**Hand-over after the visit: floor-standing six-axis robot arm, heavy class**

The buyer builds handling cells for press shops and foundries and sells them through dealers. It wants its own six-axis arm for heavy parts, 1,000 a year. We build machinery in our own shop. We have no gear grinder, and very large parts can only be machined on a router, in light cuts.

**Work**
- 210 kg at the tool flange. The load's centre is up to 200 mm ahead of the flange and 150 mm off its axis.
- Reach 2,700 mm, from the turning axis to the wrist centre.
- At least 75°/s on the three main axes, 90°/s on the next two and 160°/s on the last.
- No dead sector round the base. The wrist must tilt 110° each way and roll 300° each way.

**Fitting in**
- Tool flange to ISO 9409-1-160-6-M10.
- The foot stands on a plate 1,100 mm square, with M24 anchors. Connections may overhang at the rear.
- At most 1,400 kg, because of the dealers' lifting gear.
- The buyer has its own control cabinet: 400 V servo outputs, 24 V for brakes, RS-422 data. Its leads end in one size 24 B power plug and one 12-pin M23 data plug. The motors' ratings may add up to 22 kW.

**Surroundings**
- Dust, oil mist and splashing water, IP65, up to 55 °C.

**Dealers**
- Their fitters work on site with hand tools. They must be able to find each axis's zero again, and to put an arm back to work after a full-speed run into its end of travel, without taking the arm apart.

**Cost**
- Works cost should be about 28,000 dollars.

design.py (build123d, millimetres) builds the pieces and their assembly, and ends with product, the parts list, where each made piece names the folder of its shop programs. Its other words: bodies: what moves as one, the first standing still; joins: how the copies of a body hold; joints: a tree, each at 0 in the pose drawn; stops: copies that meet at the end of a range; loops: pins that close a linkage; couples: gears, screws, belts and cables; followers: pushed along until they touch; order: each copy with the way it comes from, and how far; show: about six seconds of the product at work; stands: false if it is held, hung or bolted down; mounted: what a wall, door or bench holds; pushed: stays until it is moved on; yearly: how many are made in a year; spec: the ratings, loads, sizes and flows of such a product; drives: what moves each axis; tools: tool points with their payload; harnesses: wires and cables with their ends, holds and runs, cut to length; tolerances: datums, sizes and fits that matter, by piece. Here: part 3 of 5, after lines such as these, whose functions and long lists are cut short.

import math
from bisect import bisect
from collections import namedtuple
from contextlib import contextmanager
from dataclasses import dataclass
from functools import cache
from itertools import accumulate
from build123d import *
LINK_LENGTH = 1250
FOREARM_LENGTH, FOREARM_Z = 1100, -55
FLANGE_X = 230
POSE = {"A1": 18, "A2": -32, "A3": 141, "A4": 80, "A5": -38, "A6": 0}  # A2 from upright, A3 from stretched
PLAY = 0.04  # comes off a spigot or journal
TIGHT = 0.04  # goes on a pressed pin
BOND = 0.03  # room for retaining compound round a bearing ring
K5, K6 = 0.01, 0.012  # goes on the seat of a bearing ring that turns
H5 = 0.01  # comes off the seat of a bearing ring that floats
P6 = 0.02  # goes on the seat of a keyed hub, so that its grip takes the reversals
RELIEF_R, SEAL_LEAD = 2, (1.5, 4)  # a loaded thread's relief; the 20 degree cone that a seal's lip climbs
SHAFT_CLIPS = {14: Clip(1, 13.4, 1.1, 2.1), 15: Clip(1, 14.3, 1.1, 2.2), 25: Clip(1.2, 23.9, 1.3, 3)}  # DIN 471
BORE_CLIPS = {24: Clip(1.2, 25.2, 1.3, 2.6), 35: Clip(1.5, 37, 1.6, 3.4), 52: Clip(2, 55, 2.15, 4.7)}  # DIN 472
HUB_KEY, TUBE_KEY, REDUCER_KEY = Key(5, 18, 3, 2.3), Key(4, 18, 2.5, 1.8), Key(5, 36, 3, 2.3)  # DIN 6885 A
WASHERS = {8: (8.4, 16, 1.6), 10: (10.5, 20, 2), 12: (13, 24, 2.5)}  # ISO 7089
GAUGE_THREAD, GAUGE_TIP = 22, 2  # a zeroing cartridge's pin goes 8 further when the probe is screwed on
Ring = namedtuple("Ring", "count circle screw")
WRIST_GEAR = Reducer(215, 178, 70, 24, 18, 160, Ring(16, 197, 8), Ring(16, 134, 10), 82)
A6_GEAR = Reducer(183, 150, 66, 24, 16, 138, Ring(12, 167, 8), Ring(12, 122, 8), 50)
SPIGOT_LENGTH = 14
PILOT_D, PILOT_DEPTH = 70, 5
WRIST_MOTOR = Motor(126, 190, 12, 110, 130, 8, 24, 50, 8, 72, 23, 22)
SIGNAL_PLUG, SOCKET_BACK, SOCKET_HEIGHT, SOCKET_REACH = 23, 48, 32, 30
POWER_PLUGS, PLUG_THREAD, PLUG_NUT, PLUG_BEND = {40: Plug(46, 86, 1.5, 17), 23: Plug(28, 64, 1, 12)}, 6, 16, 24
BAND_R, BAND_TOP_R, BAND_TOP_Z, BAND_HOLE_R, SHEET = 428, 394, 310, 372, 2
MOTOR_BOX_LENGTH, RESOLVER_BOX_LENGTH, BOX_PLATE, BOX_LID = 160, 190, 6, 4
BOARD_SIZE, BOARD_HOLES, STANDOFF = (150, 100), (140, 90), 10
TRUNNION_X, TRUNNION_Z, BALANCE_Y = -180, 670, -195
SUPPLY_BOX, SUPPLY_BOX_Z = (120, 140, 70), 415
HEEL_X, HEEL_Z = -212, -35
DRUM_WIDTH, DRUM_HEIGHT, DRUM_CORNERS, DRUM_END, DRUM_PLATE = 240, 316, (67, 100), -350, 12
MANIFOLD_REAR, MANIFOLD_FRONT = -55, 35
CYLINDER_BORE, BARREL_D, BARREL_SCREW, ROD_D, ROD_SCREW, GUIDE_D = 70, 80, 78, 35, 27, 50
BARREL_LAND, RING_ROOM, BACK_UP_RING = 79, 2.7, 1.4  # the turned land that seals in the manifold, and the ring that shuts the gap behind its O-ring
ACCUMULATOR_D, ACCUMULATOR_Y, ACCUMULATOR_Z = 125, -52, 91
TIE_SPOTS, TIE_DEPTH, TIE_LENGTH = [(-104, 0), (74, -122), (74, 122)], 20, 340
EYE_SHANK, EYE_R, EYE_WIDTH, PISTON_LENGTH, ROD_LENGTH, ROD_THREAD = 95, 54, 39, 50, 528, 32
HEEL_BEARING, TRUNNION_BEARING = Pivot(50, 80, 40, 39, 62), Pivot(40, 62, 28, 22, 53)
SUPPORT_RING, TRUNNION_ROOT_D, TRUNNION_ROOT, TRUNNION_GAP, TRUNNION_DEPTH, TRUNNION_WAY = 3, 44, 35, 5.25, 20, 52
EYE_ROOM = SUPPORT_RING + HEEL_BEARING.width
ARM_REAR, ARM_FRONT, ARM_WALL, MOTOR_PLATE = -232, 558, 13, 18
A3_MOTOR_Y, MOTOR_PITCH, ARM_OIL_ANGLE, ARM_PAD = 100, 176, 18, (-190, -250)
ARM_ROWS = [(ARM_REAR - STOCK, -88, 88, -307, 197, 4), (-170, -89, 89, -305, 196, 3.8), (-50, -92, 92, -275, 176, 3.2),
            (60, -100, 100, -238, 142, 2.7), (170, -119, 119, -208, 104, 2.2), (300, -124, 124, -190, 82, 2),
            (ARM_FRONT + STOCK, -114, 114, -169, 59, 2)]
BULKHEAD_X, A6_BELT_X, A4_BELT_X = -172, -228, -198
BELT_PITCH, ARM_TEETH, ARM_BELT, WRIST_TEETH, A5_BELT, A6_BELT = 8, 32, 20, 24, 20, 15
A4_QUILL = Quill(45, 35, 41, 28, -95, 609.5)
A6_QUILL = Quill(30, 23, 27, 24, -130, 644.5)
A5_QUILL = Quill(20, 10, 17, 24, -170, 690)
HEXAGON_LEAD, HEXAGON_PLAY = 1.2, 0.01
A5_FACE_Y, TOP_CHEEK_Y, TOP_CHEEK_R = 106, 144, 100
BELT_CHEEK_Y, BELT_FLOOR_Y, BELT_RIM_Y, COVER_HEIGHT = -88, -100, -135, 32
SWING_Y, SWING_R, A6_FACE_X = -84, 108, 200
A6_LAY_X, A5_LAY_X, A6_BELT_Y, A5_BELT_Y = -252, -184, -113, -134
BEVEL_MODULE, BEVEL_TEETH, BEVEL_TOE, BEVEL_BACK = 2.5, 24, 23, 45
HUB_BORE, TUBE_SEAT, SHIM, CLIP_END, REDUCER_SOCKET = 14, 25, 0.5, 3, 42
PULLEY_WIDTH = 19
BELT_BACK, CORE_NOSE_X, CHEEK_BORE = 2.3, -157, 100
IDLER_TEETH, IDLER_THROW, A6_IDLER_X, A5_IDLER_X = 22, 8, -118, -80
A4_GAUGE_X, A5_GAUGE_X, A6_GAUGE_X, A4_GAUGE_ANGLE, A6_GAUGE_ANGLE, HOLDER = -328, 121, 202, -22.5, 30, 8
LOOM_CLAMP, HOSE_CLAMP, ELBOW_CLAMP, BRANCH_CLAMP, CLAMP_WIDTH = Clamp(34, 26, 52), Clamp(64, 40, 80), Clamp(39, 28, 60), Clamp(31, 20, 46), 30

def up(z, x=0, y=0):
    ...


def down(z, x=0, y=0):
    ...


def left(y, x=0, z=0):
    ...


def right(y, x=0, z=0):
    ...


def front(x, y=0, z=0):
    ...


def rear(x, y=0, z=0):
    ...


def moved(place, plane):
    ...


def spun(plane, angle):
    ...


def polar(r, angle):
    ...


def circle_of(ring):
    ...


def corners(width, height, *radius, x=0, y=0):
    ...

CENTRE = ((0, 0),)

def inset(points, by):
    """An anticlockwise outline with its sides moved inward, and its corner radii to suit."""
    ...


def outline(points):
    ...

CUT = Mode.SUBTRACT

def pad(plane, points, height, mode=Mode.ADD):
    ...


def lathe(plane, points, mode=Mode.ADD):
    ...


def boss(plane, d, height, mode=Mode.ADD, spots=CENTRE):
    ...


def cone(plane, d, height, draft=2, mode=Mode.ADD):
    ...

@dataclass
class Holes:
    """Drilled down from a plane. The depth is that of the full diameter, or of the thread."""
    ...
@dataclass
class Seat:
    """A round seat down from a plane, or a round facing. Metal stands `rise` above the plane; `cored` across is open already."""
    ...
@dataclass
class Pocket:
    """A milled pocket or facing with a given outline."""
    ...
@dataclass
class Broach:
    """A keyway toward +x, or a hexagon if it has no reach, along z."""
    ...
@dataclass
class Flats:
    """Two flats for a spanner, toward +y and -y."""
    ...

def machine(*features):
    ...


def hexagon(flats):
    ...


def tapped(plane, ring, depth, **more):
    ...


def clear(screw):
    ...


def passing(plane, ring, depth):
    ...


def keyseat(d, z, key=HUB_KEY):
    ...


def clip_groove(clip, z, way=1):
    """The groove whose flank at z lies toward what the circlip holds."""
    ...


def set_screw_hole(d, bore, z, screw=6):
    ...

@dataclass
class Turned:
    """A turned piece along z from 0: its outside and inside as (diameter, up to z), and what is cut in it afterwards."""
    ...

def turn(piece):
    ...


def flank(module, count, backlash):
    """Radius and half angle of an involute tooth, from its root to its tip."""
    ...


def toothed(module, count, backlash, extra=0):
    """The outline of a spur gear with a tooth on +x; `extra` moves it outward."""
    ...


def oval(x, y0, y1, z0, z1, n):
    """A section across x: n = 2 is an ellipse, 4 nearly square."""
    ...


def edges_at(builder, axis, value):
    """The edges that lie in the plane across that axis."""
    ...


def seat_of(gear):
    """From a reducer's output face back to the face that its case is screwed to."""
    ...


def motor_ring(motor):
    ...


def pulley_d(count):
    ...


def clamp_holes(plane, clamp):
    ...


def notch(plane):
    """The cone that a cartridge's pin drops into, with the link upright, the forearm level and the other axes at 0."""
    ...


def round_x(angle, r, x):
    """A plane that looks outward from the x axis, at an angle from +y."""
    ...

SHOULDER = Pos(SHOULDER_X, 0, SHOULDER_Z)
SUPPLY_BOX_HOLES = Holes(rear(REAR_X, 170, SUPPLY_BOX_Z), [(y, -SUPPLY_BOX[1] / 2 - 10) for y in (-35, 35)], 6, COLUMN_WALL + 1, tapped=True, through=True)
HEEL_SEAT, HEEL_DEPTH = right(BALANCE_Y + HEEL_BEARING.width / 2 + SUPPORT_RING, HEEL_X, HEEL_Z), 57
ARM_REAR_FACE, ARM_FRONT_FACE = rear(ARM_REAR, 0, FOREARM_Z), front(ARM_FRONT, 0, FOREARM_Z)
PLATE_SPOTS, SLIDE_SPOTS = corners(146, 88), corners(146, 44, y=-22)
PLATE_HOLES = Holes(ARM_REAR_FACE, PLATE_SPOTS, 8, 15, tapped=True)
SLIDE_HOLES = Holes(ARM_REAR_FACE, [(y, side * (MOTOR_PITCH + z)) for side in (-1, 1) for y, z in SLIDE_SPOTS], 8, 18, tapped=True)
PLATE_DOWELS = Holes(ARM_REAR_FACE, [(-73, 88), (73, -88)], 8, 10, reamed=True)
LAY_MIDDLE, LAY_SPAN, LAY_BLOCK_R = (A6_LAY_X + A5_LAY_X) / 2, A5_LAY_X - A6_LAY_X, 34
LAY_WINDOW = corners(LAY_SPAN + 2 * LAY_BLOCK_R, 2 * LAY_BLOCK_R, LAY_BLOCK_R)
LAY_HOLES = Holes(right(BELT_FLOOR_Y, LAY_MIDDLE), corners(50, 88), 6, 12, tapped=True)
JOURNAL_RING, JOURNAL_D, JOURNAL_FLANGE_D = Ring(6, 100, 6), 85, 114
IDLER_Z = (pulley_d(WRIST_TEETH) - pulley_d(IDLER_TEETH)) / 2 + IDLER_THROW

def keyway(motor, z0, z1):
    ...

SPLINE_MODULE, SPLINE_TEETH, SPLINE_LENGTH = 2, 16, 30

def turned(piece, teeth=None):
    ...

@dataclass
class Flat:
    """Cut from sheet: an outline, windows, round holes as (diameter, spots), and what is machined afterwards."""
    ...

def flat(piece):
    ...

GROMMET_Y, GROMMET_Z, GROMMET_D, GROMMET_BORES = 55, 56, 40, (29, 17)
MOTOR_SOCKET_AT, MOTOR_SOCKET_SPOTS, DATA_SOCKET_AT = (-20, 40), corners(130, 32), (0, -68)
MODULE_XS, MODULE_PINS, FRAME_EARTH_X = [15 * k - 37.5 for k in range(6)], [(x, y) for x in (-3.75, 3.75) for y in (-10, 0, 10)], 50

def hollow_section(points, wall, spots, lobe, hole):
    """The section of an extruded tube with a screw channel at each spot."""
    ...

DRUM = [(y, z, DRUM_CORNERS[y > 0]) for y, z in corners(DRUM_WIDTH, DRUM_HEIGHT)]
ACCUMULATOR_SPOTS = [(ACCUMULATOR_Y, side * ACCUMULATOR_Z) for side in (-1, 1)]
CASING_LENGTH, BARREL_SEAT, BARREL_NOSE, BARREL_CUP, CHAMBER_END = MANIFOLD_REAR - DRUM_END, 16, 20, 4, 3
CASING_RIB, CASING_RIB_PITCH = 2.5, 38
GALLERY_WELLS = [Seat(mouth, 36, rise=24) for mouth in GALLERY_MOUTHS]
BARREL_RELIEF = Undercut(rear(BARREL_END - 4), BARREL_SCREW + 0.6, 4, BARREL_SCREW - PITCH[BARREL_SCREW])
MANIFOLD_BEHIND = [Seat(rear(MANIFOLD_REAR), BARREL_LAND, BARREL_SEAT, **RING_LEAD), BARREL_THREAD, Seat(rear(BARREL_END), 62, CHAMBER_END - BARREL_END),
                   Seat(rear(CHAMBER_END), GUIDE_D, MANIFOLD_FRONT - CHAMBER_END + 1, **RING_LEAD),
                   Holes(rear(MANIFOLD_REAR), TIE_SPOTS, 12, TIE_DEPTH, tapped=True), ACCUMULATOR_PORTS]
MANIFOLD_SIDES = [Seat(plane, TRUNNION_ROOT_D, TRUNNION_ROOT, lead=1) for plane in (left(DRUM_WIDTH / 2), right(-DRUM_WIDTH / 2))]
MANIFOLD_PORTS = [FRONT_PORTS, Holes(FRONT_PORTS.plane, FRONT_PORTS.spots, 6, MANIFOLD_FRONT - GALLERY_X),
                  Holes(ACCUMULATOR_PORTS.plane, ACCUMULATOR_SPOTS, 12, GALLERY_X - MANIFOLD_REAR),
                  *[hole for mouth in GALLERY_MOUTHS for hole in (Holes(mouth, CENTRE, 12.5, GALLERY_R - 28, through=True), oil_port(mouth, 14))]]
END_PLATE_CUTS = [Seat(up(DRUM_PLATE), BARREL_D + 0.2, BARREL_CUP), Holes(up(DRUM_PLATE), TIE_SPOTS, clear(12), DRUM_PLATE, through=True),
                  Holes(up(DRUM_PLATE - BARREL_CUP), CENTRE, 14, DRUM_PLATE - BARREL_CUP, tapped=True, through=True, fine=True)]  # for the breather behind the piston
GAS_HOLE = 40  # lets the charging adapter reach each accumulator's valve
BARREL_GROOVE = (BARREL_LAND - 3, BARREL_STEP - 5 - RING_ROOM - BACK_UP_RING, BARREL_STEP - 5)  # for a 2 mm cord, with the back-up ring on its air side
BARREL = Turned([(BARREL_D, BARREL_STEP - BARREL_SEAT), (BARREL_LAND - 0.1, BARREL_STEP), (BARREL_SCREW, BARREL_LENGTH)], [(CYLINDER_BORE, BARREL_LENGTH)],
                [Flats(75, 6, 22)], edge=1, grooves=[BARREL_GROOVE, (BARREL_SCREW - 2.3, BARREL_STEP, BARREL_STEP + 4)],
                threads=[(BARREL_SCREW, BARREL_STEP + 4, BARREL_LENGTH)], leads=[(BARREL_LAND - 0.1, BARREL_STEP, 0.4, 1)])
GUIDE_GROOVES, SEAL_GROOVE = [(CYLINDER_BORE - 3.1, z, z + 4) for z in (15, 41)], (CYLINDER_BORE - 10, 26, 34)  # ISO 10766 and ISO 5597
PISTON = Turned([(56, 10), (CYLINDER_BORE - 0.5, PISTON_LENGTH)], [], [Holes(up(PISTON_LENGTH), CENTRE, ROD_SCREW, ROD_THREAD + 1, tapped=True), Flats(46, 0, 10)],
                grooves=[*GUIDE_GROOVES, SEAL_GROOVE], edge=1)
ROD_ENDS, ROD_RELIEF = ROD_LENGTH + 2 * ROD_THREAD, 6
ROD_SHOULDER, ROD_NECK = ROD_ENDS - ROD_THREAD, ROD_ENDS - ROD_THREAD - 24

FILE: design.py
PISTON_ROD = Turned([(ROD_SCREW, ROD_THREAD), (ROD_D, ROD_NECK), (ROD_D - 1.5, ROD_SHOULDER), (ROD_SCREW, ROD_ENDS)], [], [Flats(30, ROD_NECK + 2, ROD_SHOULDER - 6)],
                    reliefs=[(ROD_SCREW - 2 * RELIEF_R, z, z + ROD_RELIEF) for z in (ROD_THREAD - ROD_RELIEF, ROD_SHOULDER)],
                    threads=[(ROD_SCREW, 0, ROD_THREAD - ROD_RELIEF), (ROD_SCREW, ROD_SHOULDER + ROD_RELIEF, ROD_ENDS)],
                    leads=[(ROD_SCREW, 0, 1.5, 1.5), (ROD_D, ROD_NECK, 0.75, 3), (ROD_SCREW, ROD_ENDS, 1.5, 1.5)])
ROD_GUIDE = Turned([(60, 6), (GUIDE_D + TIGHT, 44)], [(45, 8), (ROD_D + 0.1, 39), (43, 44)], grooves=[(GUIDE_D - 3, 14, 17)])
# Nothing slides on the pins: they carry the inner rings of sealed bearings. At 53 kN the heel pin is bent with 100 MPa.
TRUNNION_PIN = Turned([(TRUNNION_ROOT_D + 2 * TIGHT, TRUNNION_ROOT), (TRUNNION_BEARING.bore + K6, TRUNNION_ROOT + TRUNNION_BEARING.width)], edge=1)
HEEL_PIN = Turned([(HEEL_BEARING.bore + 1.5 * TIGHT, HEEL_DEPTH), (HEEL_BEARING.bore + K6, HEEL_DEPTH + EYE_ROOM - 0.5)], [(13.5, HEEL_DEPTH + EYE_ROOM - 0.5)], edge=1)
HEEL_DISC = Turned([(HEEL_BEARING.track - 3, 6)], [(clear(10), 6)])
EYE = [(-EYE_SHANK, -24, 4), (EYE_R, -77, EYE_R), (EYE_R, 77, EYE_R), (-EYE_SHANK, 24, 4)]
EYE_BORE = Seat(up(EYE_WIDTH), HEEL_BEARING.d - P6, EYE_WIDTH + 1, lead=1)
EYE_THREAD = Holes(rear(-EYE_SHANK, 0, EYE_WIDTH / 2), CENTRE, ROD_SCREW, ROD_THREAD + 3, tapped=True)


def make_balance_manifold():
    with BuildPart() as manifold:
        pad(front(MANIFOLD_REAR), DRUM, MANIFOLD_FRONT - MANIFOLD_REAR)
        machine(*MANIFOLD_BEHIND, BARREL_RELIEF, *MANIFOLD_SIDES, *GALLERY_WELLS, *MANIFOLD_PORTS)
    return manifold.part


def casing_section():
    with BuildSketch() as section:
        add(hollow_section(DRUM, 3, TIE_SPOTS, 30, clear(12)))
        with GridLocations(DRUM_WIDTH, CASING_RIB_PITCH, 2, 4):
            Circle(CASING_RIB)
    return section.sketch


def make_balance_casing():
    with BuildPart() as casing:
        extrude(casing_section(), amount=CASING_LENGTH, dir=(0, 0, 1))
    return casing.part


END_PLATE = Flat(DRUM_PLATE, DRUM, holes=[(GAS_HOLE, ACCUMULATOR_SPOTS)], cuts=END_PLATE_CUTS)


def make_balance_end_plate():
    return flat(END_PLATE)


def make_cylinder_barrel():
    return turned(BARREL)


def make_piston():
    return turned(PISTON)


def make_piston_rod():
    return turned(PISTON_ROD)


def make_rod_guide():
    return turned(ROD_GUIDE)


def make_trunnion_pin():
    return turned(TRUNNION_PIN)


def make_heel_pin():
    return turned(HEEL_PIN)


def make_heel_disc():
    return turned(HEEL_DISC)


def make_rod_eye():
    with BuildPart() as eye:
        pad(Plane.XY, EYE, EYE_WIDTH)
        machine(EYE_BORE, EYE_THREAD)
    return eye.part


# ================================================================ Wrist drives
Grooves = namedtuple("Grooves", "count z0 z1")  # of an 8M pulley
GROOVE_R, GROOVE_DEPTH, GROOVE_FLARE, GROOVE_TIP = 2.7, 3.6, 9, 0.9  # ISO 13050 H8M
TOOTH_R, TOOTH_HEIGHT = 2.6, 3.4
SHAFT_TOE = BEVEL_TOE - CLIP_END  # from a bevel gear's apex to the end of its shaft
GEAR_SEAT, GEAR_KEY_Z = BEVEL_BACK - SHAFT_TOE, CLIP_END + 11
ARM_PULLEY_D, WRIST_PULLEY_D = pulley_d(ARM_TEETH), pulley_d(WRIST_TEETH)
MOTOR_FACE_X, HUB_GAP, ARM_RIM = ARM_REAR - MOTOR_PLATE, 6, ARM_BELT + 2


def motor_pulley(belt_x):
    start = belt_x - 1 - MOTOR_FACE_X - HUB_GAP
    end = start + ARM_RIM
    return (Turned([(44, start - 2), (86, start), (ARM_PULLEY_D, end)], [(WRIST_MOTOR.shaft, end)], [keyway(WRIST_MOTOR, 0, end), set_screw_hole(44, WRIST_MOTOR.shaft, 6.5)]),
            Grooves(ARM_TEETH, start, end))


def toe_groove(d, start=0):
    return clip_groove(SHAFT_CLIPS[d], start + CLIP_END - 0.1, -1)


# At the peak of 19 N m a pressed hub's grip holds three times over. The long keys that slide into the reducers then bear 45 MPa.
def pinion_shaft(shoulder, end, seat, grooves=()):
    return Turned([(HUB_BORE + P6, GEAR_SEAT), (15 + K6, GEAR_SEAT + 11), (19, GEAR_SEAT + 47), (15 + K6, shoulder), end], [],
                  [keyseat(HUB_BORE, GEAR_KEY_Z), seat], [toe_groove(HUB_BORE), *grooves])


def pulley_seat(shoulder):
    """The end of a shaft, its keyseat and its circlip's groove."""
    return ((HUB_BORE + P6, shoulder + PULLEY_WIDTH + CLIP_END), keyseat(HUB_BORE, shoulder + PULLEY_WIDTH / 2),
            [clip_groove(SHAFT_CLIPS[HUB_BORE], shoulder + PULLEY_WIDTH + 0.1)])


def lay_shaft(belt_y):
    return pinion_shaft(-belt_y - SHAFT_TOE, *pulley_seat(-belt_y - SHAFT_TOE))


A4_MOTOR_PULLEY, A6_MOTOR_PULLEY = motor_pulley(A4_BELT_X), motor_pulley(A6_BELT_X)
# The A6 hub pulley runs inside the A4 one, in three 6809: the pair next to its belt bears 905 N, and lasts 28,000 h at a mean 1,000 rpm.
HUB_BEARING_Z, HUB_BEARING_WIDTH = 60, 7
A4_HUB_PULLEY = (Turned([(ARM_PULLEY_D, ARM_RIM), (86, 24), (77, 27), (70 + K6, 60), (68, 74), (60, 104)],
                        [(58 + BOND, HUB_BEARING_Z + HUB_BEARING_WIDTH), (52, 74), (A4_QUILL.flats, 104)], [Broach(74, 104, A4_QUILL.flats)], funnel=1),
                 Grooves(ARM_TEETH, 0, ARM_RIM))
A6_HUB_PULLEY = (Turned([(ARM_PULLEY_D, ARM_RIM), (86, 24), (49, 30), (45 + K6, 99)], [(38, 65), (A6_QUILL.flats, 99)], [Broach(65, 99, A6_QUILL.flats)], funnel=1),
                 Grooves(ARM_TEETH, 0, ARM_RIM))
HUB_SPACER_LENGTH = HUB_BEARING_Z - 2 * HUB_BEARING_WIDTH
HUB_SPACER = Turned([(49, HUB_SPACER_LENGTH)], [(45.2, HUB_SPACER_LENGTH)], edge=0.3)  # the front 6809's shoulder; it bears on inner rings only
WRIST_PULLEY = (Turned([(66, 2), (WRIST_PULLEY_D, PULLEY_WIDTH)], [(HUB_BORE, PULLEY_WIDTH)], [Broach(0, PULLEY_WIDTH, HUB_KEY.width, HUB_BORE / 2 + HUB_KEY.hub_depth)]),
                Grooves(WRIST_TEETH, 2, PULLEY_WIDTH))
A5_RIM = A5_BELT + 3  # the hub is no wider than the A6 pulley's, so the circlip lies inside the rim
A5_WRIST_PULLEY = (Turned([(66, 2), (WRIST_PULLEY_D, A5_RIM)], [(HUB_BORE, PULLEY_WIDTH), (32, A5_RIM)], WRIST_PULLEY[0].cuts), Grooves(WRIST_TEETH, 2, A5_RIM))
A5_COUPLING = Turned([(36, 74)], [(WRIST_MOTOR.shaft, 48), (A5_QUILL.flats, 74)],
                     [keyway(WRIST_MOTOR, 0, 42), Broach(48, 74, A5_QUILL.flats), set_screw_hole(36, A5_QUILL.flats - 2 * PLAY, 65),
                      set_screw_hole(36, WRIST_MOTOR.shaft, 7)])
A4_HUB_RING = Ring(6, 71, 5)
# As the wrist goes on, the funnels catch the A5, A4 and A6 shafts one after the other, and each is turned until its hexagon enters.
A4_INPUT_HUB = Turned([(90, 13), (60, 83)], [(WRIST_GEAR.input_d, 3), (52 - K6, 18), (48, 53), (A4_QUILL.flats, 83)],
                      [Broach(53, 83, A4_QUILL.flats), passing(down(3), A4_HUB_RING, 10)], funnel=3)
CORE_BORE, CORE_SEAL_Z, CORE_BEARING_Z, TAIL_BEARING_Z = 17, 114, 120, 146
# The 6005 at the bevel gear locates the tube. The 6808 at its tail bears 160 N at most, and floats on it in MoS2 paste, 1 mm off the shoulder.
A6_INPUT_TUBE = Turned([(TUBE_SEAT + K6, GEAR_SEAT + 12), (30, 138), (43, TAIL_BEARING_Z - 1), (40 - H5, 183)],
                       [(CORE_BORE, CORE_SEAL_Z), (22, CORE_BEARING_Z), (24 + BOND, 153), (A6_QUILL.flats, 183)],
                       [keyseat(TUBE_SEAT, GEAR_KEY_Z, TUBE_KEY), Broach(157, 183, A6_QUILL.flats)], [toe_groove(TUBE_SEAT)],
                       recesses=[clip_groove(BORE_CLIPS[24], CORE_BEARING_Z + 6)], funnel=2.5)
BEARING_CUP = Turned([(PILOT_D - PLAY, 33), (80, 40.8), (PILOT_D - PLAY, 45.5)], [(47 + BOND, 15), (38, 38), (42, 45.5)])
LONG_LAY_SHAFT, SHORT_LAY_SHAFT = lay_shaft(A5_BELT_Y), lay_shaft(A6_BELT_Y)
A6_PINION_SHAFT = pinion_shaft(112, (HUB_BORE - 0.02, 112 + REDUCER_SOCKET), keyseat(HUB_BORE, 113 + REDUCER_SOCKET / 2, REDUCER_KEY))
# The sleeve's head is the A6 pulley. It holds the oil seal of the A5 cross shaft, and the ball bearing that locates that shaft;
# the lugs of that bearing's two circlips pass each other by 2.3 mm. Each belt is set to pull its shafts with 620 N.
# At a mean 1,000 rpm the sleeve's roller bearing (2,400 N) then lasts 98,000 h, its ball bearing 35,000 h, the cross shaft's (690 N) 26,000 h,
# and the roller bearing of the long lay shaft (1,260 N) 35,000 h.
SLEEVE_RIM, CROSS_SEAL_Z, CROSS_BEARING_Z, CROSS_BEARING_WIDTH = -A6_BELT_Y - SHAFT_TOE, 91, 97.5, 11
SLEEVE_LENGTH = SLEEVE_RIM + PULLEY_WIDTH
A6_SLEEVE = (Turned([(TUBE_SEAT + K6, GEAR_SEAT + 53), (30, 88), (40, SLEEVE_RIM), (66, SLEEVE_RIM + 2), (WRIST_PULLEY_D, SLEEVE_LENGTH)],
                    [(CORE_BORE, CROSS_SEAL_Z), (22, CROSS_SEAL_Z + 4.5), (29.5, CROSS_BEARING_Z), (35 + BOND, SLEEVE_LENGTH)], [keyseat(TUBE_SEAT, GEAR_KEY_Z, TUBE_KEY)],
                    [toe_groove(TUBE_SEAT)], recesses=[clip_groove(BORE_CLIPS[35], CROSS_BEARING_Z + CROSS_BEARING_WIDTH)]),
             Grooves(WRIST_TEETH, SLEEVE_RIM + 2, SLEEVE_LENGTH))
# The journal goes into the swing housing's bearing with a push of 1 kN, on a seat that is smaller than the seal's track.
# Two threads jack it out again with all that it carries. The shim under its flange sets the backlash of the A6 bevel pair from outside.
JOURNAL_JACKS = Holes(up(61), [polar(JOURNAL_RING.circle / 2, angle) for angle in (0, 180)], 6, 6 - SHIM, tapped=True, through=True)
A5_JOURNAL = Turned([(66, 6), (80 + K5, 27), (JOURNAL_D - 0.02, 55 + SHIM), (JOURNAL_FLANGE_D, 61)], [(52 + BOND, 61)],
                    [passing(up(61), JOURNAL_RING, 6 - SHIM), JOURNAL_JACKS], leads=[(80 + K5, 6, *SEAL_LEAD), (JOURNAL_D - 0.02, 27, *SEAL_LEAD)],
                    recesses=[clip_groove(BORE_CLIPS[52], 15), clip_groove(BORE_CLIPS[52], 38, -1)])
JOURNAL_SHIM = Flat(SHIM, corners(JOURNAL_FLANGE_D, JOURNAL_FLANGE_D, JOURNAL_FLANGE_D / 2), [],
                    [(JOURNAL_D + 1, CENTRE), (7.5, circle_of(JOURNAL_RING) + JOURNAL_JACKS.spots)])
PILOT_CAP = Turned([(PILOT_D - PLAY, 5), (CHEEK_BORE - PLAY, 33.5), (112, 43)], [(50, 25), (0, 41), (72, 43)], edge=1)
TOOL_RING, FLANGE_LENGTH = Ring(6, 160, 10), FLANGE_X - A6_FACE_X + 4  # ISO 9409-1-160-6-M10
TOOL_FLANGE = Turned([(148, 16), (200, FLANGE_LENGTH)], [(A6_GEAR.carrier, 4), (40, FLANGE_LENGTH - 8), (100, FLANGE_LENGTH)],
                     [tapped(up(FLANGE_LENGTH), TOOL_RING, FLANGE_LENGTH - 16, through=True), Holes(up(FLANGE_LENGTH), [(TOOL_RING.circle / 2, 0)], 10, 10, reamed=True),
                      passing(up(FLANGE_LENGTH), A6_GEAR.carrier_ring, FLANGE_LENGTH - 4), Seat(up(FLANGE_LENGTH), 14, 10, spots=circle_of(A6_GEAR.carrier_ring)),
                      notch(moved(front(FLANGE_X - FLANGE_LENGTH).location.inverse(), round_x(A6_GAUGE_ANGLE, 74, A6_GAUGE_X)))], edge=1)
CORE_D, CORE_BAR, CORE_LENGTH, CORE_FLATS, CORE_END = 12, 16, 283, 10, 31
CORE_TOE = CORE_NOSE_X - A5_LAY_X + SHAFT_TOE
A5_INPUT_SHAFT = Turned([(CORE_D - BOND, 6), (HUB_BORE - 0.8, CORE_TOE), (HUB_BORE + P6, CORE_TOE + GEAR_SEAT), (CORE_BAR, 235), (CORE_D + K5, CORE_LENGTH)], [],
                        [keyseat(HUB_BORE, CORE_TOE + GEAR_KEY_Z)], [toe_groove(HUB_BORE, CORE_TOE)])
CROSS_Y = A5_FACE_Y - 26  # the end of the cross shaft, in the A5 reducer
CROSS_BEARING, CROSS_SHOULDER = CROSS_Y + SHAFT_TOE + CROSS_BEARING_Z, CROSS_Y - A5_BELT_Y
CROSS_END, CROSS_KEYSEAT, CROSS_END_GROOVES = pulley_seat(CROSS_SHOULDER)
A5_CROSS_SHAFT = Turned([(HUB_BORE - 0.02, REDUCER_SOCKET), (CORE_BAR, CROSS_BEARING - 2.5), (15 + K6, CROSS_SHOULDER), CROSS_END], [],
                        [keyseat(HUB_BORE, REDUCER_SOCKET / 2 - 1, REDUCER_KEY), CROSS_KEYSEAT],
                        [clip_groove(SHAFT_CLIPS[15], CROSS_BEARING, -1), clip_groove(SHAFT_CLIPS[15], CROSS_BEARING + CROSS_BEARING_WIDTH), *CROSS_END_GROOVES])
A5_QUILL_LENGTH = A5_QUILL.front - A5_QUILL.rear
A5_QUILL_SOCKET = [Holes(up(A5_QUILL_LENGTH), CENTRE, CORE_FLATS + 0.2, CORE_END + 5, countersink=15), Broach(A5_QUILL_LENGTH - CORE_END, A5_QUILL_LENGTH, CORE_FLATS)]


def pulley_outline(count):
    """Each groove is a narrow vee with a round bottom and rounded tips."""
    r, flare = pulley_d(count) / 2, math.radians(GROOVE_FLARE)
    apex = r - GROOVE_DEPTH + GROOVE_R - GROOVE_R / math.sin(flare)
    half = GROOVE_FLARE - math.degrees(math.asin(apex * math.sin(flare) / (r + 0.05)))
    groove = ((r + 0.05, -half, GROOVE_TIP), (apex, 0, GROOVE_R), (r + 0.05, half, GROOVE_TIP))
    return [(*polar(reach, 360 * k / count + angle), radius) for k in range(count) for reach, angle, radius in groove]


def cut_grooves(grooves):
    gaps = Face(Wire.make_circle(pulley_d(grooves.count) / 2 + 2), [outline(pulley_outline(grooves.count))])
    extrude(up(grooves.z0) * gaps, amount=grooves.z1 - grooves.z0, dir=(0, 0, 1), mode=CUT)


def pulley(piece, grooves):
    with BuildPart() as part:
        turn(piece)
        cut_grooves(grooves)
    return part.part


def make_a4_motor_pulley():
    return pulley(*A4_MOTOR_PULLEY)


def make_a6_motor_pulley():
    return pulley(*A6_MOTOR_PULLEY)


def make_a4_hub_pulley():
    return pulley(*A4_HUB_PULLEY)


def make_a6_hub_pulley():
    return pulley(*A6_HUB_PULLEY)


def make_hub_spacer():
    return turned(HUB_SPACER)


def make_wrist_pulley():
    return pulley(*WRIST_PULLEY)

def make_a5_wrist_pulley():
    return pulley(*A5_WRIST_PULLEY)


def hexagon_end(flats, tip, length, play=PLAY):
    """Flats down from the plane of a shaft's tip, each with a lead-in."""
    size = flats - 2 * play
    sections = [tip.offset(z) * outline(hexagon(across)) for z, across in ((-length, size), (-HEXAGON_LEAD, size), (0, size - 2 * HEXAGON_LEAD))]
    add(Solid.make_cylinder(flats, length, tip.offset(-length)) - Solid.make_loft(sections, ruled=True), mode=CUT)


def quill(shaft):
    length = shaft.front - shaft.rear
    with BuildPart() as part:
        with BuildSketch(up(-shaft.end)):
            Circle(shaft.d / 2)
            Circle(shaft.bore / 2, mode=CUT)
        extrude(amount=length + 2 * shaft.end)
        hexagon_end(shaft.flats, down(-shaft.end), shaft.end)
        hexagon_end(shaft.flats, up(length + shaft.end), shaft.end, HEXAGON_PLAY)
    return part.part


def make_a4_drive_shaft():
    return quill(A4_QUILL)


def make_a6_drive_shaft():
    return quill(A6_QUILL)


def make_a5_drive_shaft():
    with BuildPart() as shaft:
        boss(up(-A5_QUILL.end), A5_QUILL.d, A5_QUILL_LENGTH + A5_QUILL.end)
        boss(up(-A5_QUILL.end), A5_QUILL.bore, A5_QUILL_LENGTH + A5_QUILL.end, CUT)
        hexagon_end(A5_QUILL.flats, down(-A5_QUILL.end), A5_QUILL.end)
        machine(*A5_QUILL_SOCKET)
    return shaft.part


def make_a5_input_shaft():
    with BuildPart() as shaft:
        turn(A5_INPUT_SHAFT)
        hexagon_end(CORE_FLATS, up(CORE_LENGTH), CORE_END, HEXAGON_PLAY)
    return shaft.part


def idler_post(belt_y):
    length = BELT_FLOOR_Y - belt_y - 0.5
    return Turned([(14, length)], [(7, length)])


def make_short_idler_post():
    return turned(idler_post(A6_BELT_Y))


def make_long_idler_post():
    return turned(idler_post(A5_BELT_Y))


def make_a5_cross_shaft():
    return turned(A5_CROSS_SHAFT)


def make_a6_pinion_shaft():
    return turned(A6_PINION_SHAFT)


def make_a5_coupling():
    return turned(A5_COUPLING)


def make_a4_input_hub():
    return turned(A4_INPUT_HUB)


def make_a6_input_tube():
    return turned(A6_INPUT_TUBE)


def make_bearing_cup():
    return turned(BEARING_CUP)


def make_long_lay_shaft():
    return turned(LONG_LAY_SHAFT)


def make_short_lay_shaft():
    return turned(SHORT_LAY_SHAFT)


def make_a6_sleeve():
    return pulley(*A6_SLEEVE)


def make_a5_journal():
    return turned(A5_JOURNAL)


def make_journal_shim():
    return flat(JOURNAL_SHIM)


def make_pilot_cap():
    return turned(PILOT_CAP)


def make_tool_flange():
    return turned(TOOL_FLANGE)


BLOCK_SPIGOT, BLOCK_FLANGE = -BELT_FLOOR_Y - BEVEL_BACK, 10
BLOCK_RIM = [(u * x, v * y, 12) for u, v in ((1, -1), (1, 1), (-1, 1), (-1, -1)) for x, y in ((69, 20), (34, 51))[::u * v]]
BLOCK_SPOTS = [(-LAY_SPAN / 2, 0), (LAY_SPAN / 2, 0)]
BLOCK_CUTS = [Seat(down(-BLOCK_SPIGOT), 35 + BOND, 58, lead=0.5, spots=BLOCK_SPOTS), Seat(down(58 - BLOCK_SPIGOT), 26, 8, spots=BLOCK_SPOTS),
              Holes(down(0), LAY_HOLES.spots, clear(6), BLOCK_FLANGE, through=True)]


def make_lay_shaft_block():
    with BuildPart() as block:
        pad(Plane.XY, BLOCK_RIM, BLOCK_FLANGE)
        pad(down(0), inset(LAY_WINDOW, PLAY), BLOCK_SPIGOT)
        machine(*BLOCK_CUTS)
    return block.part


PULLEY_SPOTS = [(0, -MOTOR_PITCH), (0, MOTOR_PITCH)]
# The outer motors stand on slides: 4 mm inward to take their belts, then outward to tension them.
# Through the windows between the motors each belt is led on to its pulley, and plucked to measure its tension
SLIDE, SLIDE_TRAVEL, SLIDE_EDGE, PULLEY_WAY, WINDOW_Z = 10, 4, 62, 100, 86
WINDOW_SPOTS = [(-57, 0), (57, 0)]
MOTOR_PLATE_CUTS = [*[Pocket(up(MOTOR_PLATE), corners(210, 160, 12, y=side * (MOTOR_PITCH - SLIDE_EDGE - SLIDE_TRAVEL + 79)), SLIDE) for side in (-1, 1)],
                    *[Pocket(up(MOTOR_PLATE), corners(98, 28, 8, y=side * WINDOW_Z), MOTOR_PLATE + 1) for side in (-1, 1)],
                    Seat(up(MOTOR_PLATE), WRIST_MOTOR.pilot, MOTOR_PLATE + 1, cored=WRIST_MOTOR.pilot - 6, lead=1),
                    tapped(up(MOTOR_PLATE), motor_ring(WRIST_MOTOR), MOTOR_PLATE, through=True),
                    Holes(up(MOTOR_PLATE), [(x, side * WINDOW_Z) for side in (-1, 1) for x, _ in WINDOW_SPOTS], 6, 10, tapped=True),
                    Holes(up(MOTOR_PLATE), PLATE_HOLES.spots + SLIDE_HOLES.spots, clear(8), MOTOR_PLATE, through=True),
                    Holes(up(MOTOR_PLATE), PLATE_DOWELS.spots, 8, MOTOR_PLATE, through=True, reamed=True)]
MOTOR_SLIDE = Flat(SLIDE, [(-85, -SLIDE_EDGE, 6), (85, -SLIDE_EDGE, 6), (85, 18, 20), (60, 64, 20), (-60, 64, 20), (-85, 18, 20)], [], [(WRIST_MOTOR.pilot - 4, CENTRE)],
                   [Seat(up(SLIDE), WRIST_MOTOR.pilot, SLIDE + 1, cored=WRIST_MOTOR.pilot - 4, lead=1), tapped(up(SLIDE), motor_ring(WRIST_MOTOR), SLIDE, through=True),
                    *[Pocket(up(SLIDE, *spot), corners(clear(8), clear(8) + 2 * SLIDE_TRAVEL, clear(8) / 2 - 0.01), SLIDE + 1) for spot in SLIDE_SPOTS]])
WINDOW_COVER = Flat(SHEET, corners(132, 42, 8), [], [(clear(6), WINDOW_SPOTS)])


def make_motor_slide():
    return flat(MOTOR_SLIDE)


def make_belt_window_cover():
    return flat(WINDOW_COVER)


def motor_plate_outline():
    return ARM_REAR_FACE.to_local_coords(oval(ARM_REAR, *ARM_ROWS[0][1:]))


def make_motor_plate():
    with BuildPart() as plate:
        extrude(Face(motor_plate_outline()), amount=MOTOR_PLATE, dir=(0, 0, 1))
        boss(Plane.XY, PULLEY_WAY, MOTOR_PLATE, CUT, PULLEY_SPOTS)
        machine(*MOTOR_PLATE_CUTS)
    return plate.part


BOARD_THICKNESS = 1.6
BOARD_SPOTS = corners(*BOARD_HOLES)
DATA_PINS = ("+24V", "TX_P", "RX_P", "GND", "TX_N", "RX_N")


def resolver_pins(axis):
    return "EXC_P", f"SIN{axis}", f"COS{axis}", f"TEMP{axis}", "SCREEN", "EXC_N", f"SIN{axis}_N", f"COS{axis}_N", "GND"


def make_resolver_board():
    return flat(Flat(BOARD_THICKNESS, corners(*BOARD_SIZE), [], [(3.2, BOARD_SPOTS)]))


# ================================================================ Bought parts, drawn to their outer sizes
def reducer_case(gear):
    """The output face is z = 0, and the reducer lies below it."""
    bore, seat, back = gear.carrier / 2 + 0.02, -seat_of(gear), -gear.length
    spigot, nose = (gear.spigot - PLAY) / 2, gear.spigot / 2
    with BuildPart() as case:
        lathe(Plane.XY, [(bore, -8), (nose, -8, 2), (nose, -gear.nose), (gear.d / 2, -gear.nose, 1), (gear.d / 2, seat), (spigot, seat),
                         (spigot, seat - 4), (spigot - 1.6, seat - 4), (spigot - 1.6, seat - 7), (spigot, seat - 7), (spigot, seat - SPIGOT_LENGTH, 1),
                         (spigot - 4, seat - SPIGOT_LENGTH), (spigot - 4, back), (bore, back),
                         (bore, 0.7 * back), (bore - 5, 0.7 * back), (bore - 5, 0.4 * back), (bore, 0.4 * back)])
        machine(passing(up(-gear.nose), gear.case_ring, gear.flange))
    return case.part


def reducer_carrier(gear, top, bottom, way=0, through=False, pilot=False, drain=0):
    """Its input runs between z = top and bottom; `way` is the bore that goes right through."""
    r, back, room = (gear.carrier - PLAY) / 2, -gear.length, gear.input_d / 2 + 0.02
    collar = [(room, top - 9.95), (room + 4, top - 9.95), (room + 4, top - 20.05), (room, top - 20.05)]
    mouth = [(room, bottom), (room + 5, bottom), (room + 5, back)] if bottom > back else [(room, back)]
    with BuildPart() as carrier:
        lathe(Plane.XY, [(way / 2, 0), (way / 2, top + 1), (room, top + 1), *collar, *mouth, (r, back), (r, 0.7 * back - 0.05), (r - 5, 0.7 * back - 0.05),
                         (r - 5, 0.4 * back + 0.05), (r, 0.4 * back + 0.05), (r, 0, 1)])
        if pilot:
            boss(Plane.XY, PILOT_D, -PILOT_DEPTH, CUT)
        if drain:
            boss(up(0, 0, drain), 10, back, CUT)
        ring = gear.carrier_ring
        boss(Plane.XY, clear(ring.screw) if through else ring.screw, back if through else -2.2 * ring.screw, CUT, circle_of(ring))
    return carrier.part


def input_rotor(gear, top, bottom, bore=0):
    r = (gear.input_d - PLAY) / 2
    lathe(Plane.XY, [(bore / 2, top), (r, top), (r, top - 10), (r + 4, top - 10), (r + 4, top - 20), (r, top - 20), (r, bottom, 0.5), (bore / 2, bottom)])


A1_INPUT, A2_INPUT, A3_INPUT, A4_INPUT, WRIST_INPUT = (-20, -145), (-30, -78), (-25, -73), (-14, -75), (-14, -66)


def splined_input(gear, top, bottom):
    with BuildPart() as part:
        input_rotor(gear, top, bottom)
        extrude(up(bottom) * toothed(SPLINE_MODULE, SPLINE_TEETH, -0.15, 0.4), amount=SPLINE_LENGTH + 6, dir=(0, 0, 1), mode=CUT)
    return part.part


def keyed_input(gear):
    with BuildPart() as part:
        input_rotor(gear, *WRIST_INPUT)
        boss(up(WRIST_INPUT[1]), HUB_BORE, REDUCER_SOCKET, CUT)
        machine(Broach(WRIST_INPUT[1], WRIST_INPUT[1] + REDUCER_SOCKET, REDUCER_KEY.width, HUB_BORE / 2 + REDUCER_KEY.hub_depth))
    return part.part


def hollow_input(gear, top, bottom, bore, ring):
    with BuildPart() as part:
        input_rotor(gear, top, bottom, bore)
        boss(up(bottom), ring.screw, 2.5 * ring.screw, CUT, circle_of(ring))
    return part.part


def socket_mouth(motor, side, way=1):
    """The mouth of a motor's angled socket: side -1 is power, 1 the resolver; way 1 looks toward the shaft."""
    return Plane((side * motor.socket_span, motor.square / 2 + SOCKET_HEIGHT, SOCKET_BACK - motor.length + way * SOCKET_REACH), (1, 0, 0), (0, 0, way))


def motor_stator(motor, way=1):
    """The flange face is z = 0, and the shaft points to +z."""
    side, spots, body = motor.square, circle_of(motor_ring(motor)), motor.length - 22
    with BuildPart() as stator:
        pad(down(0), corners(side, side, side / 12), body)
        for x, y in spots:  # fluted corners, for the screws
            relief = 4 * motor.screw
            pad(down(-motor.flange, x + math.copysign(relief / 4, x), y + math.copysign(relief / 4, y)), corners(relief, relief, motor.screw), body, CUT)
        for z in (-0.2 * body, -0.7 * body):  # seams of the end shields
            extrude(up(z) * Face(outline(corners(side + 2, side + 2)), [outline(corners(side - 3, side - 3))]), amount=2, mode=CUT)
        lathe(down(-body), [(0, 0), (0.41 * side, 0), (0.39 * side, 22, 6), (16, 22), (16, 18), (0, 18)])  # cover of brake and resolver
        boss(down(-body), 9, 5, spots=[polar(0.45 * side, 90 * k) for k in range(4)])
        lathe(Plane.XY, [(0, 0), ((motor.pilot - PLAY) / 2, 0), ((motor.pilot - PLAY) / 2, 3.5, 1), (0, 3.5)])
        for which, plug in ((-1, motor.plug), (1, SIGNAL_PLUG)):
            mouth = socket_mouth(motor, which, way)
            pad(left(side / 2, mouth.origin.X, SOCKET_BACK - motor.length), corners(plug + 5, plug + 5, 7), SOCKET_HEIGHT + (plug + 5) / 2)
            boss(mouth, plug, -SOCKET_REACH)
            lathe(mouth, corners(2, 6, x=plug / 2 - 3.5, y=-3), CUT)
        boss(down(4), motor.shaft + 3.04, body, CUT)
        boss(down(-29.95), motor.rotor + 1, body - 59.9, CUT)
        machine(passing(up(0), motor_ring(motor), motor.flange))
    return stator.part


def plug_outlet(size, angled):
    length = POWER_PLUGS[size].length
    return left(PLUG_BEND + PLUG_NUT, 0, length - PLUG_NUT + PLUG_BEND) if angled else up(length)


def motor_plug(size, angled=False):
    """Its nut goes over the socket's thread. The backshell seals each core in a six-hole insert, and takes the end of the conduit."""
    r, neck = POWER_PLUGS[size].d / 2, POWER_PLUGS[size].length - PLUG_NUT
    with BuildPart() as plug:
        lathe(Plane.XY, [(0, 0), (size / 2, 0), (size / 2, -PLUG_THREAD), (r, -PLUG_THREAD, 1), (r, 12, 1), (r - 2, 12), (r - 2, neck - 4), (r - 4, neck - 2),
                         (r - 4, neck), (0, neck)])
        if angled:
            revolve(up(neck) * Face(Wire.make_circle(r - 4)), Axis((0, PLUG_BEND, neck), (-1, 0, 0)), 90)
        lathe(plug_outlet(size, angled), [(0, -PLUG_NUT), (r - 2, -PLUG_NUT), (r - 2, 0, 2), (0, 0)])
    return plug.part


def motor_rotor(motor):
    body = motor.length - 22
    with BuildPart() as rotor:
        lathe(Plane.XY, [(0, 0), (motor.shaft / 2, 0), (motor.shaft / 2, motor.shaft_length, 1), (0, motor.shaft_length)])
        boss(down(2), motor.shaft + 3, body - 4)
        boss(down(-30), motor.rotor, body - 60)
        pad(front(motor.shaft / 2 - 3, 0, motor.shaft_length / 2 + 2), corners(motor.key - 0.02, motor.shaft_length - 14, motor.key / 2 - 0.1), 6)
    return rotor.part


def bevel_gear(bore, key):
    """A mitre gear with its apex at the origin, and a tooth and the keyway toward +x."""
    cone_length, toe = BEVEL_MODULE * BEVEL_TEETH / math.sqrt(2), 0.74
    side = flank(BEVEL_MODULE, BEVEL_TEETH * math.sqrt(2), 0.2)
    side = [(side[0][0] - 0.5, side[0][1]), *side[1:]]
    tooth = [polar(r, way * a) for way in (-1, 1) for r, a in side[::-way]]
    heel = [Vector(u, v * math.sqrt(2), 2 * cone_length - u) / math.sqrt(2) for u, v in tooth]
    with BuildPart() as gear:
        lathe(Plane.XY, [(bore / 2, BEVEL_TOE), (20, BEVEL_TOE), (28.2, 32.6), (24, 37), (bore / 2 + 6.5, 37),
                         (bore / 2 + 6.5, BEVEL_BACK - SHIM, 1), (bore / 2, BEVEL_BACK - SHIM, 0.5)])
        with PolarLocations(0, BEVEL_TEETH):
            add(Solid.make_loft([Wire.make_polygon([p * share for p in heel]) for share in (1, toe)], ruled=True))
        machine(Broach(BEVEL_TOE, BEVEL_BACK, key.width, bore / 2 + key.hub_depth))
    return gear.part


def belt(teeth, span, width, idler_x=None):
    """An 8M belt over two like pulleys at x = 0 and span, and an idler inside it. Teeth are drawn on the strands only"""
    wheels = [(Vector(x, 0), pulley_d(teeth) / 2) for x in (0, span)]
    if idler_x:
        wheels.append((Vector(span + idler_x, IDLER_Z), pulley_d(IDLER_TEETH) / 2))
    pairs = list(zip(wheels, wheels[1:] + wheels[:1]))
    normals = [(b - a).normalized().rotate(Axis.Z, -math.degrees(math.acos((ra - rb) / (b - a).length))) for (a, ra), (b, rb) in pairs]

    def loop(out):
        edges = []
        for ((a, ra), (b, rb)), normal, following in zip(pairs, normals, normals[1:] + normals[:1]):
            middle = (following - normal).normalized().rotate(Axis.Z, -90)
            edges += [Edge.make_line(a + normal * (ra + out), b + normal * (rb + out)),
                      Edge.make_three_point_arc(*(b + way * (rb + out) for way in (normal, middle, following)))]
        return Wire(edges)

    spots = []
    for ((a, ra), (b, rb)), normal in zip(pairs, normals):
        start, end = (centre + normal * (r + TOOTH_R - TOOTH_HEIGHT) for centre, r in ((a, ra), (b, rb)))
        count = int((end - start).length / BELT_PITCH) - 5
        spots += [(start + end) / 2 + (end - start).normalized() * BELT_PITCH * (k - (count - 1) / 2) for k in range(count)]
    with BuildPart() as part:
        extrude(Face(loop(BELT_BACK), [loop(0)]), amount=width, dir=(0, 0, 1))
        boss(Plane.XY, 2 * TOOTH_R, width, spots=spots)
    return part.part


def idler(width, hub):
    """A flanged, toothed idler on an eccentric hub, whose screw hole lies toward -x."""
    r, gap = pulley_d(IDLER_TEETH) / 2, 0 if hub else 0.02
    track = [(16 + gap, 14 + gap), (18 + gap, 14 + gap), (18 + gap, 6 - gap), (16 + gap, 6 - gap)]
    with BuildPart() as part:
        if hub:
            lathe(Plane.XY, [(0, width + 5), (16, width + 5), *track, (16, 0), (0, 0)])
            boss(up(0, -IDLER_THROW), clear(6), 16, CUT)
            boss(up(16, -IDLER_THROW), 10.5, width, CUT)
        else:
            lathe(Plane.XY, [*track, (16 + gap, 0.5), (r + 3, 0.5), (r + 3, 2), (r, 2), (r, width + 3), (r + 3, width + 3), (r + 3, width + 4.5), (16 + gap, width + 4.5)])
            cut_grooves(Grooves(IDLER_TEETH, 2, width + 3))
    return part.part


def circlip(d, inside=False):
    """Drawn without its lugs"""
    clip = (BORE_CLIPS if inside else SHAFT_CLIPS)[d]
    with BuildPart() as part:
        lathe(Plane.XY, corners(clip.rim, clip.thickness, x=(clip.groove_d + (-clip.rim if inside else clip.rim)) / 2))
        pad(up(-2), corners(d, d / 7, x=-d / 2), 4, CUT)
    return part.part


def u_ring(bore, d, width):
    """A hydraulic seal whose two lips open toward +z."""
    r, R = bore / 2, d / 2
    with BuildPart() as part:
        lathe(Plane.XY, [(r, 0), (R - 0.2, 0), (R, width - 2), (R, width), (R - 1.5, width), ((r + R) / 2, width / 2), (r + 1.5, width), (r, width)])
    return part.part


def grommet(bore):
    r = GROMMET_D / 2
    with BuildPart() as part:
        lathe(Plane.XY, [(bore / 2, -3, 2), (r - 1, -3), (r + 1.2, -0.5), (r + 1.2, 0), (r, 0), (r, BOX_PLATE),
                         (r + 4, BOX_PLATE), (r + 4, BOX_PLATE + 3, 2), (bore / 2, BOX_PLATE + 3, 2)])
    return part.part


def washer(bore, d, thickness):
    with BuildPart() as part:
        lathe(Plane.XY, corners((d - bore) / 2, thickness, x=(d + bore) / 4, y=thickness / 2))
    return part.part


def guide_ring():
    with BuildPart() as part:
        add(washer(GUIDE_GROOVES[0][0], CYLINDER_BORE - PLAY, 3.9))
        pad(Plane.XY, corners(CYLINDER_BORE, 2, x=CYLINDER_BORE / 2), 6, CUT)
    return part.part


def back_up_ring():
    with BuildPart() as part:
        add(washer(BARREL_GROOVE[0], BARREL_LAND - PLAY, BACK_UP_RING))
        pad(spun(front(0, 0, BACK_UP_RING / 2), 22), corners(8, 0.1), BARREL_LAND, CUT)  # scarf cut
    return part.part


BEARINGS = {"6005": (25, 47, 12), "6202": (15, 35, 11), "6205": (25, 52, 15), "NJ202": (15, 35, 11), "NJ205": (25, 52, 15),
            "6202-2RS": (15, 35, 11), "6901": (12, 24, 6), "6808": (40, 52, 7), "6809": (45, 58, 7), "6914": (70, 100, 16), "6916": (80, 110, 16)}
IN_OIL = ("6005", "6202", "6205", "NJ202", "NJ205", "6916")  # these are open, and let the oil through to the lip seals behind them


def bearing_ring(number, inner):
    """The inner ring carries the row of balls, which runs in a groove of the outer."""
    bore, d, width = BEARINGS[number]
    track, ball, gap = bore / 2 + 0.16 * (d - bore), 0.15 * (d - bore), 0 if inner else 0.01
    skin_r, z0, z1 = bore / 2 if inner else d / 2, 0.3 * width - gap, 0.7 * width + gap
    with BuildPart() as part:
        lathe(Plane.XY, [(skin_r, 0, 0.3), (track + gap, 0), (track + gap, z0), (track + ball + gap, z0), (track + ball + gap, z1),
                         (track + gap, z1), (track + gap, width), (skin_r, width, 0.3)])
    return part.part


def pivot_ring(size, inner, spherical=False):
    """The inner ring is the wider one, and carries the rollers or the ball face."""
    r, middle = size.track / 2 + (0 if inner else 0.01), size.width / 2
    with BuildPart() as core:
        if spherical:
            with Locations((0, 0, middle)):
                Sphere(r)
        else:
            boss(Plane.XY, 2 * r - 2, size.width)
            boss(up(5 - r + size.track / 2), 2 * r + 10, size.width - 10 + 2 * r - size.track)
    with BuildPart() as ring:
        if inner:
            add(washer(size.bore, size.d, size.width))
        else:
            boss(up(middle - size.outer_width / 2), size.d, size.outer_width)
        add(core.part, mode=Mode.INTERSECT if inner else CUT)
    return ring.part


def accumulator():
    r = ACCUMULATOR_D / 2
    with BuildPart() as part:
        add(stud_part(18, 16, [(15, 0), (15, 20), (r, 20, 45), (r, 140, 45), (14, 140), (14, 162, 2), (0, 162)]))
        pad(up(2), hexagon(41), 14)
    return part.part


def lip_seal(bore, d, width):
    with BuildPart() as seal:
        lathe(Plane.XY, [(bore / 2 + 1, 0), ((d + TIGHT) / 2, 0), ((d + TIGHT) / 2, width), (d / 2 - 1.5, width), (d / 2 - 1.5, 1.5), (bore / 2 + 2, 1.5),
                         (bore / 2 + 2, width - 1), (bore / 2, width - 1), (bore / 2, width - 3)])
    return seal.part


def o_ring(bore, cord):
    with BuildPart() as part:
        Torus((bore + cord) / 2, cord / 2)
    return part.part


HEADS = {3: (5.5, 2.5), 4: (7, 3), 5: (8.5, 4), 6: (10, 5), 8: (13, 6), 10: (16, 8), 12: (18, 10), 16: (24, 14)}


def socketed(section, flats, depth):
    with BuildPart() as part:
        lathe(Plane.XY, section)
        pad(down(section[-1][1]), hexagon(flats), depth, CUT)
    return part.part


def shank(d, length):
    return [(0, -length), (d / 2 - 0.5, -length), (d / 2, 0.5 - length), (d / 2, 0)]


def cap_screw(d, length):
    head, flats = HEADS[d]
    return socketed([*shank(d, length), (head / 2, 0), (head / 2, 0.9 * d), (0.44 * head, d), (0, d)], flats, 0.55 * d)


def button_screw():
    return socketed([*shank(6, 10), (5.25, 0), (5.25, 0.5), (4.75, 1.3), (2.6, 3.3), (0, 3.3)], 4, 2)


def set_screw(d, length):
    return socketed([*shank(d, length), (0, 0)], d / 2, d / 2 - 1)


def oil_plug():
    return socketed([*shank(14, 12), (9.5, 0), (9.5, 4, 1), (0, 4)], 6, 5)


def stud_part(d, length, body):
    with BuildPart() as part:
        lathe(Plane.XY, [*shank(d, length), *body])
    return part.part


def gauge_cartridge():
    with BuildPart() as part:
        add(stud_part(8, GAUGE_THREAD, [(7, 0), (7, 6), (8, 6), (8, 18, 3), (0, 18)]))
        cone(down(-GAUGE_THREAD), 3, GAUGE_TIP, 30)
    return part.part


def hose_fitting():
    with BuildPart() as part:
        add(stud_part(14, 12, [(10, 0), (10, 20, 1), (0, 20)]))
        boss(up(-12), 6, 32, CUT)
    return part.part


def parallel_key(size):
    return block(corners(size.width, size.length, size.width / 2), size.width)


def hex_part(flats, height, bore, depth, stud=0):
    with BuildPart() as part:
        pad(Plane.XY, hexagon(flats), height)
        boss(down(height), bore, depth, CUT)
        if stud:
            boss(down(0), bore, stud)
    return part.part


def block(points, height):
    with BuildPart() as part:
        pad(Plane.XY, points, height)
    return part.part

def clamp_half(clamp):
    with BuildPart() as half:
        pad(Plane.XY, corners(clamp.span + 16, CLAMP_WIDTH, 6), clamp.half)
        boss(right(CLAMP_WIDTH / 2, 0, clamp.half), clamp.bore, CLAMP_WIDTH, CUT)
        boss(Plane.XY, clear(6), clamp.half, CUT, clamp_holes(Plane.XY, clamp).spots)
    return half.part


def supply_box():
    width, height, depth = SUPPLY_BOX
    with BuildPart() as part:
        pad(Plane.XY, corners(width, height, 10), depth)
        fillet(edges_at(part, Axis.Z, depth), 4)
        pad(Plane.XY, corners(width - 20, 40, 8, y=-height / 2), SHEET)
        boss(Plane.XY, clear(6), SHEET, CUT, SUPPLY_BOX_HOLES.spots)
    return part.part


def motor_socket():
    with BuildPart() as socket:
        pad(Plane.XY, corners(140, 43, 4), 4)
        pad(Plane.XY, corners(120, 43, 5), 29)
        pad(up(12), corners(112, 35, 3), 17, CUT)
        pad(down(0), corners(110, 34, 4), 14)
        boss(Plane.XY, clear(4), 4, CUT, MOTOR_SOCKET_SPOTS)
        boss(up(12), 3, 10, spots=[(module + x, y) for module in MODULE_XS for x, y in MODULE_PINS])
    return socket.part


# ================================================================ Where each link stands
COLUMN = Rot(0, 0, -90)
BASE = COLUMN * Rot(0, 0, -POSE["A1"])
LINK = COLUMN * SHOULDER * Rot(0, POSE["A2"], 0)
ARM = LINK * Pos(0, 0, LINK_LENGTH) * Rot(0, POSE["A3"] - 90, 0)
QUILLS = ARM * Pos(0, 0, FOREARM_Z) * Rot(POSE["A4"], 0, 0)
FORK = QUILLS * Pos(FOREARM_LENGTH, 0, 0)
HAND = FORK * Rot(0, POSE["A5"], 0)
TOOL = HAND * Rot(POSE["A6"], 0, 0)
HEEL = (COLUMN.inverse() * LINK * Pos(HEEL_X, 0, HEEL_Z)).position - Vector(TRUNNION_X, 0, TRUNNION_Z)
BALANCE = COLUMN * Pos(TRUNNION_X, BALANCE_Y, TRUNNION_Z) * Rot(0, -math.degrees(math.atan2(HEEL.Z, HEEL.X)), 0)
ROD = BALANCE * Pos(HEEL.length, 0, 0)
OVER = Rot(180, 0, 0)

# ================================================================ Assembly plan: each copy's body and place, in the order of fitting
# "glue" is retaining compound on round seats, which lets go when heated, and rubber cement under the buffer pads.
# Keys and dowels are tight by their own standard's tolerance, and are drawn at nominal size
# Motor flanges, slides, motor plate, window covers, neck, lay shaft block, journal, belt cover, boxes and lids are bedded in flange sealant
LOCKED, BUTTON_SCREW, SET_SCREW = "Cap screw with thread lock", "Button screw with thread lock M6x10", "Set screw with thread lock M6x6"
PLACES, BODIES, JOINS, BENCHES = {}, {"base": []}, [], [[]]


def on(frame, plane, z=0):
    return frame * plane.location * Pos(0, 0, z)


def along(place, z):
    return place * Pos(0, 0, z)


def point(place, *at):
    return [round(v, 4) for v in (place * Pos(*at or (0, 0, 0))).position]


def heading(place, *way):
    return [round(v, 7) for v in (place * Pos(*way or (0, 0, 1))).position - place.position]


def approach(place, travel):
    """A straight way in along the place's z, or several moves in its frame, from the place outward."""
    if isinstance(travel, list):
        return {"path": [heading(place, *move) for move in travel]}
    return {"from": heading(place, 0, 0, math.copysign(1, travel)), "travel": abs(travel)} if travel else {}


def together(parts, travel=0, **more):
    names = []
    for piece, body, place in parts:
        PLACES.setdefault(piece, []).append(place)
        names.append(f"{piece}-{len(PLACES[piece])}")
        BODIES.setdefault(body, []).append(names[-1])
    BENCHES[-1].append({"put": names, **approach(parts[0][2], travel), **more})
    return names


def put(piece, body, place, travel=0, into=None, join="press", **more):
    name, = together([(piece, body, place)], travel, **more)
    if into:
        JOINS.append([name, into, join])
    return name


def several(piece, body, place, spots, travel):
    return together([(piece, body, place * Pos(*spot)) for spot in spots], travel)


def screws(d, length, body, place, spots, travel=0, kind="Cap screw"):
    return several(f"{kind} M{d}x{length}", body, place, spots, travel or length + 300)


def screw_ring(ring, length, body, place, travel=0, **more):
    return screws(ring.screw, length, body, place, circle_of(ring), travel, **more)


@contextmanager
def bench(name, place, travel):
    """What is fitted inside is built aside, and then goes on as one."""
    BENCHES.append([])
    yield
    steps = BENCHES.pop()
    BENCHES[-1] += [{"group": name, "steps": steps}, {"put": ["@" + name], **approach(place, travel)}]


def bearing(number, place, travel, inner_body, outer_body, shaft=None, housing=None, fits=("press", "glue")):
    """A ring with no seat named floats."""
    names = together([(f"Bearing {number} inner ring", inner_body, place), (f"Bearing {number} outer ring", outer_body, place)], travel)
    JOINS.extend([name, seat, fit] for name, seat, fit in zip(names, (shaft, housing), fits) if seat)
    return names


def reducer_parts(axis, gear, place, bodies, output_turn=0, input_turn=0):
    together([(f"{axis} reducer {part}", body, place * Rot(0, 0, angle))
              for part, body, angle in zip(("case", "output", "input"), bodies, (0, output_turn, input_turn))])
    put(f"O-ring {gear.spigot - 3}x2", bodies[0], along(place, -seat_of(gear) - 5.5), in_place="opened")


def reducer(axis, gear, place, bodies, screw_length, output_turn=0, input_turn=0):
    with bench(f"{axis} reducer", place, 400):
        reducer_parts(axis, gear, place, bodies, output_turn, input_turn)
    screw_ring(gear.case_ring, screw_length, bodies[0], along(place, -gear.nose))


def lock(hole, body, place):
    put(SET_SCREW, body, on(place, hole.plane, 7.5 - hole.depth), 60)


def hub(piece, shape, body, place, travel):
    """A keyed hub, locked by its set screw."""
    name = put(piece, body, place, travel)
    lock(shape.cuts[-1], body, place)
    return name


def key(shaft, seat, body, place, size=HUB_KEY, way=-1):
    put(f"Key {size.width}x{size.width}x{size.length}", body, on(place, seat.plane, -size.depth), [(0, 0, size.depth + 1), (0, way * 40, 0)], shaft)


def clip(d, groove, holder, body, place, travel):
    root, z0, z1 = groove
    put(f"{'Bore' if root > d else 'Shaft'} circlip {d}", body, along(place, (z0 + z1) / 2), travel, holder, "snap")


def washered(ring, length, body, place):
    several(f"Washer M{ring.screw}", body, place, circle_of(ring), 300)
    screw_ring(ring, length, body, along(place, WASHERS[ring.screw][2]))


def motor(axis, kind, size, body, place, piece, shape, screw_length, gap=HUB_GAP, rotor_turn=0, housing="stator", travel=500):
    rotor = place * Rot(0, 0, rotor_turn)
    with bench(f"{axis} motor", place, -travel):
        together([(f"{kind} motor {housing}", body, place), (f"{kind} motor rotor", f"{axis} rotor", rotor)])
        hub(piece, shape, f"{axis} rotor", along(rotor, gap), 100)
    screw_ring(motor_ring(size), screw_length, body, along(place, -size.flange) * OVER, travel, kind=LOCKED)


def gear_seat(shaft, body, apex, bore=HUB_BORE):
    """The shim, whose thickness is chosen to set the backlash, and the key of a bevel gear."""
    size = HUB_KEY if bore == HUB_BORE else TUBE_KEY
    put(f"Shim washer {bore}", body, along(apex, BEVEL_BACK - SHIM), -90)
    key(shaft, keyseat(bore, GEAR_KEY_Z, size), body, along(apex, SHAFT_TOE), size)


def bevel(shaft, body, apex, bore=HUB_BORE, travel=-90):
    name = put(f"Bevel gear {bore}", body, apex, travel, shaft)
    clip(bore, toe_groove(bore), shaft, body, along(apex, SHAFT_TOE), travel)
    return name
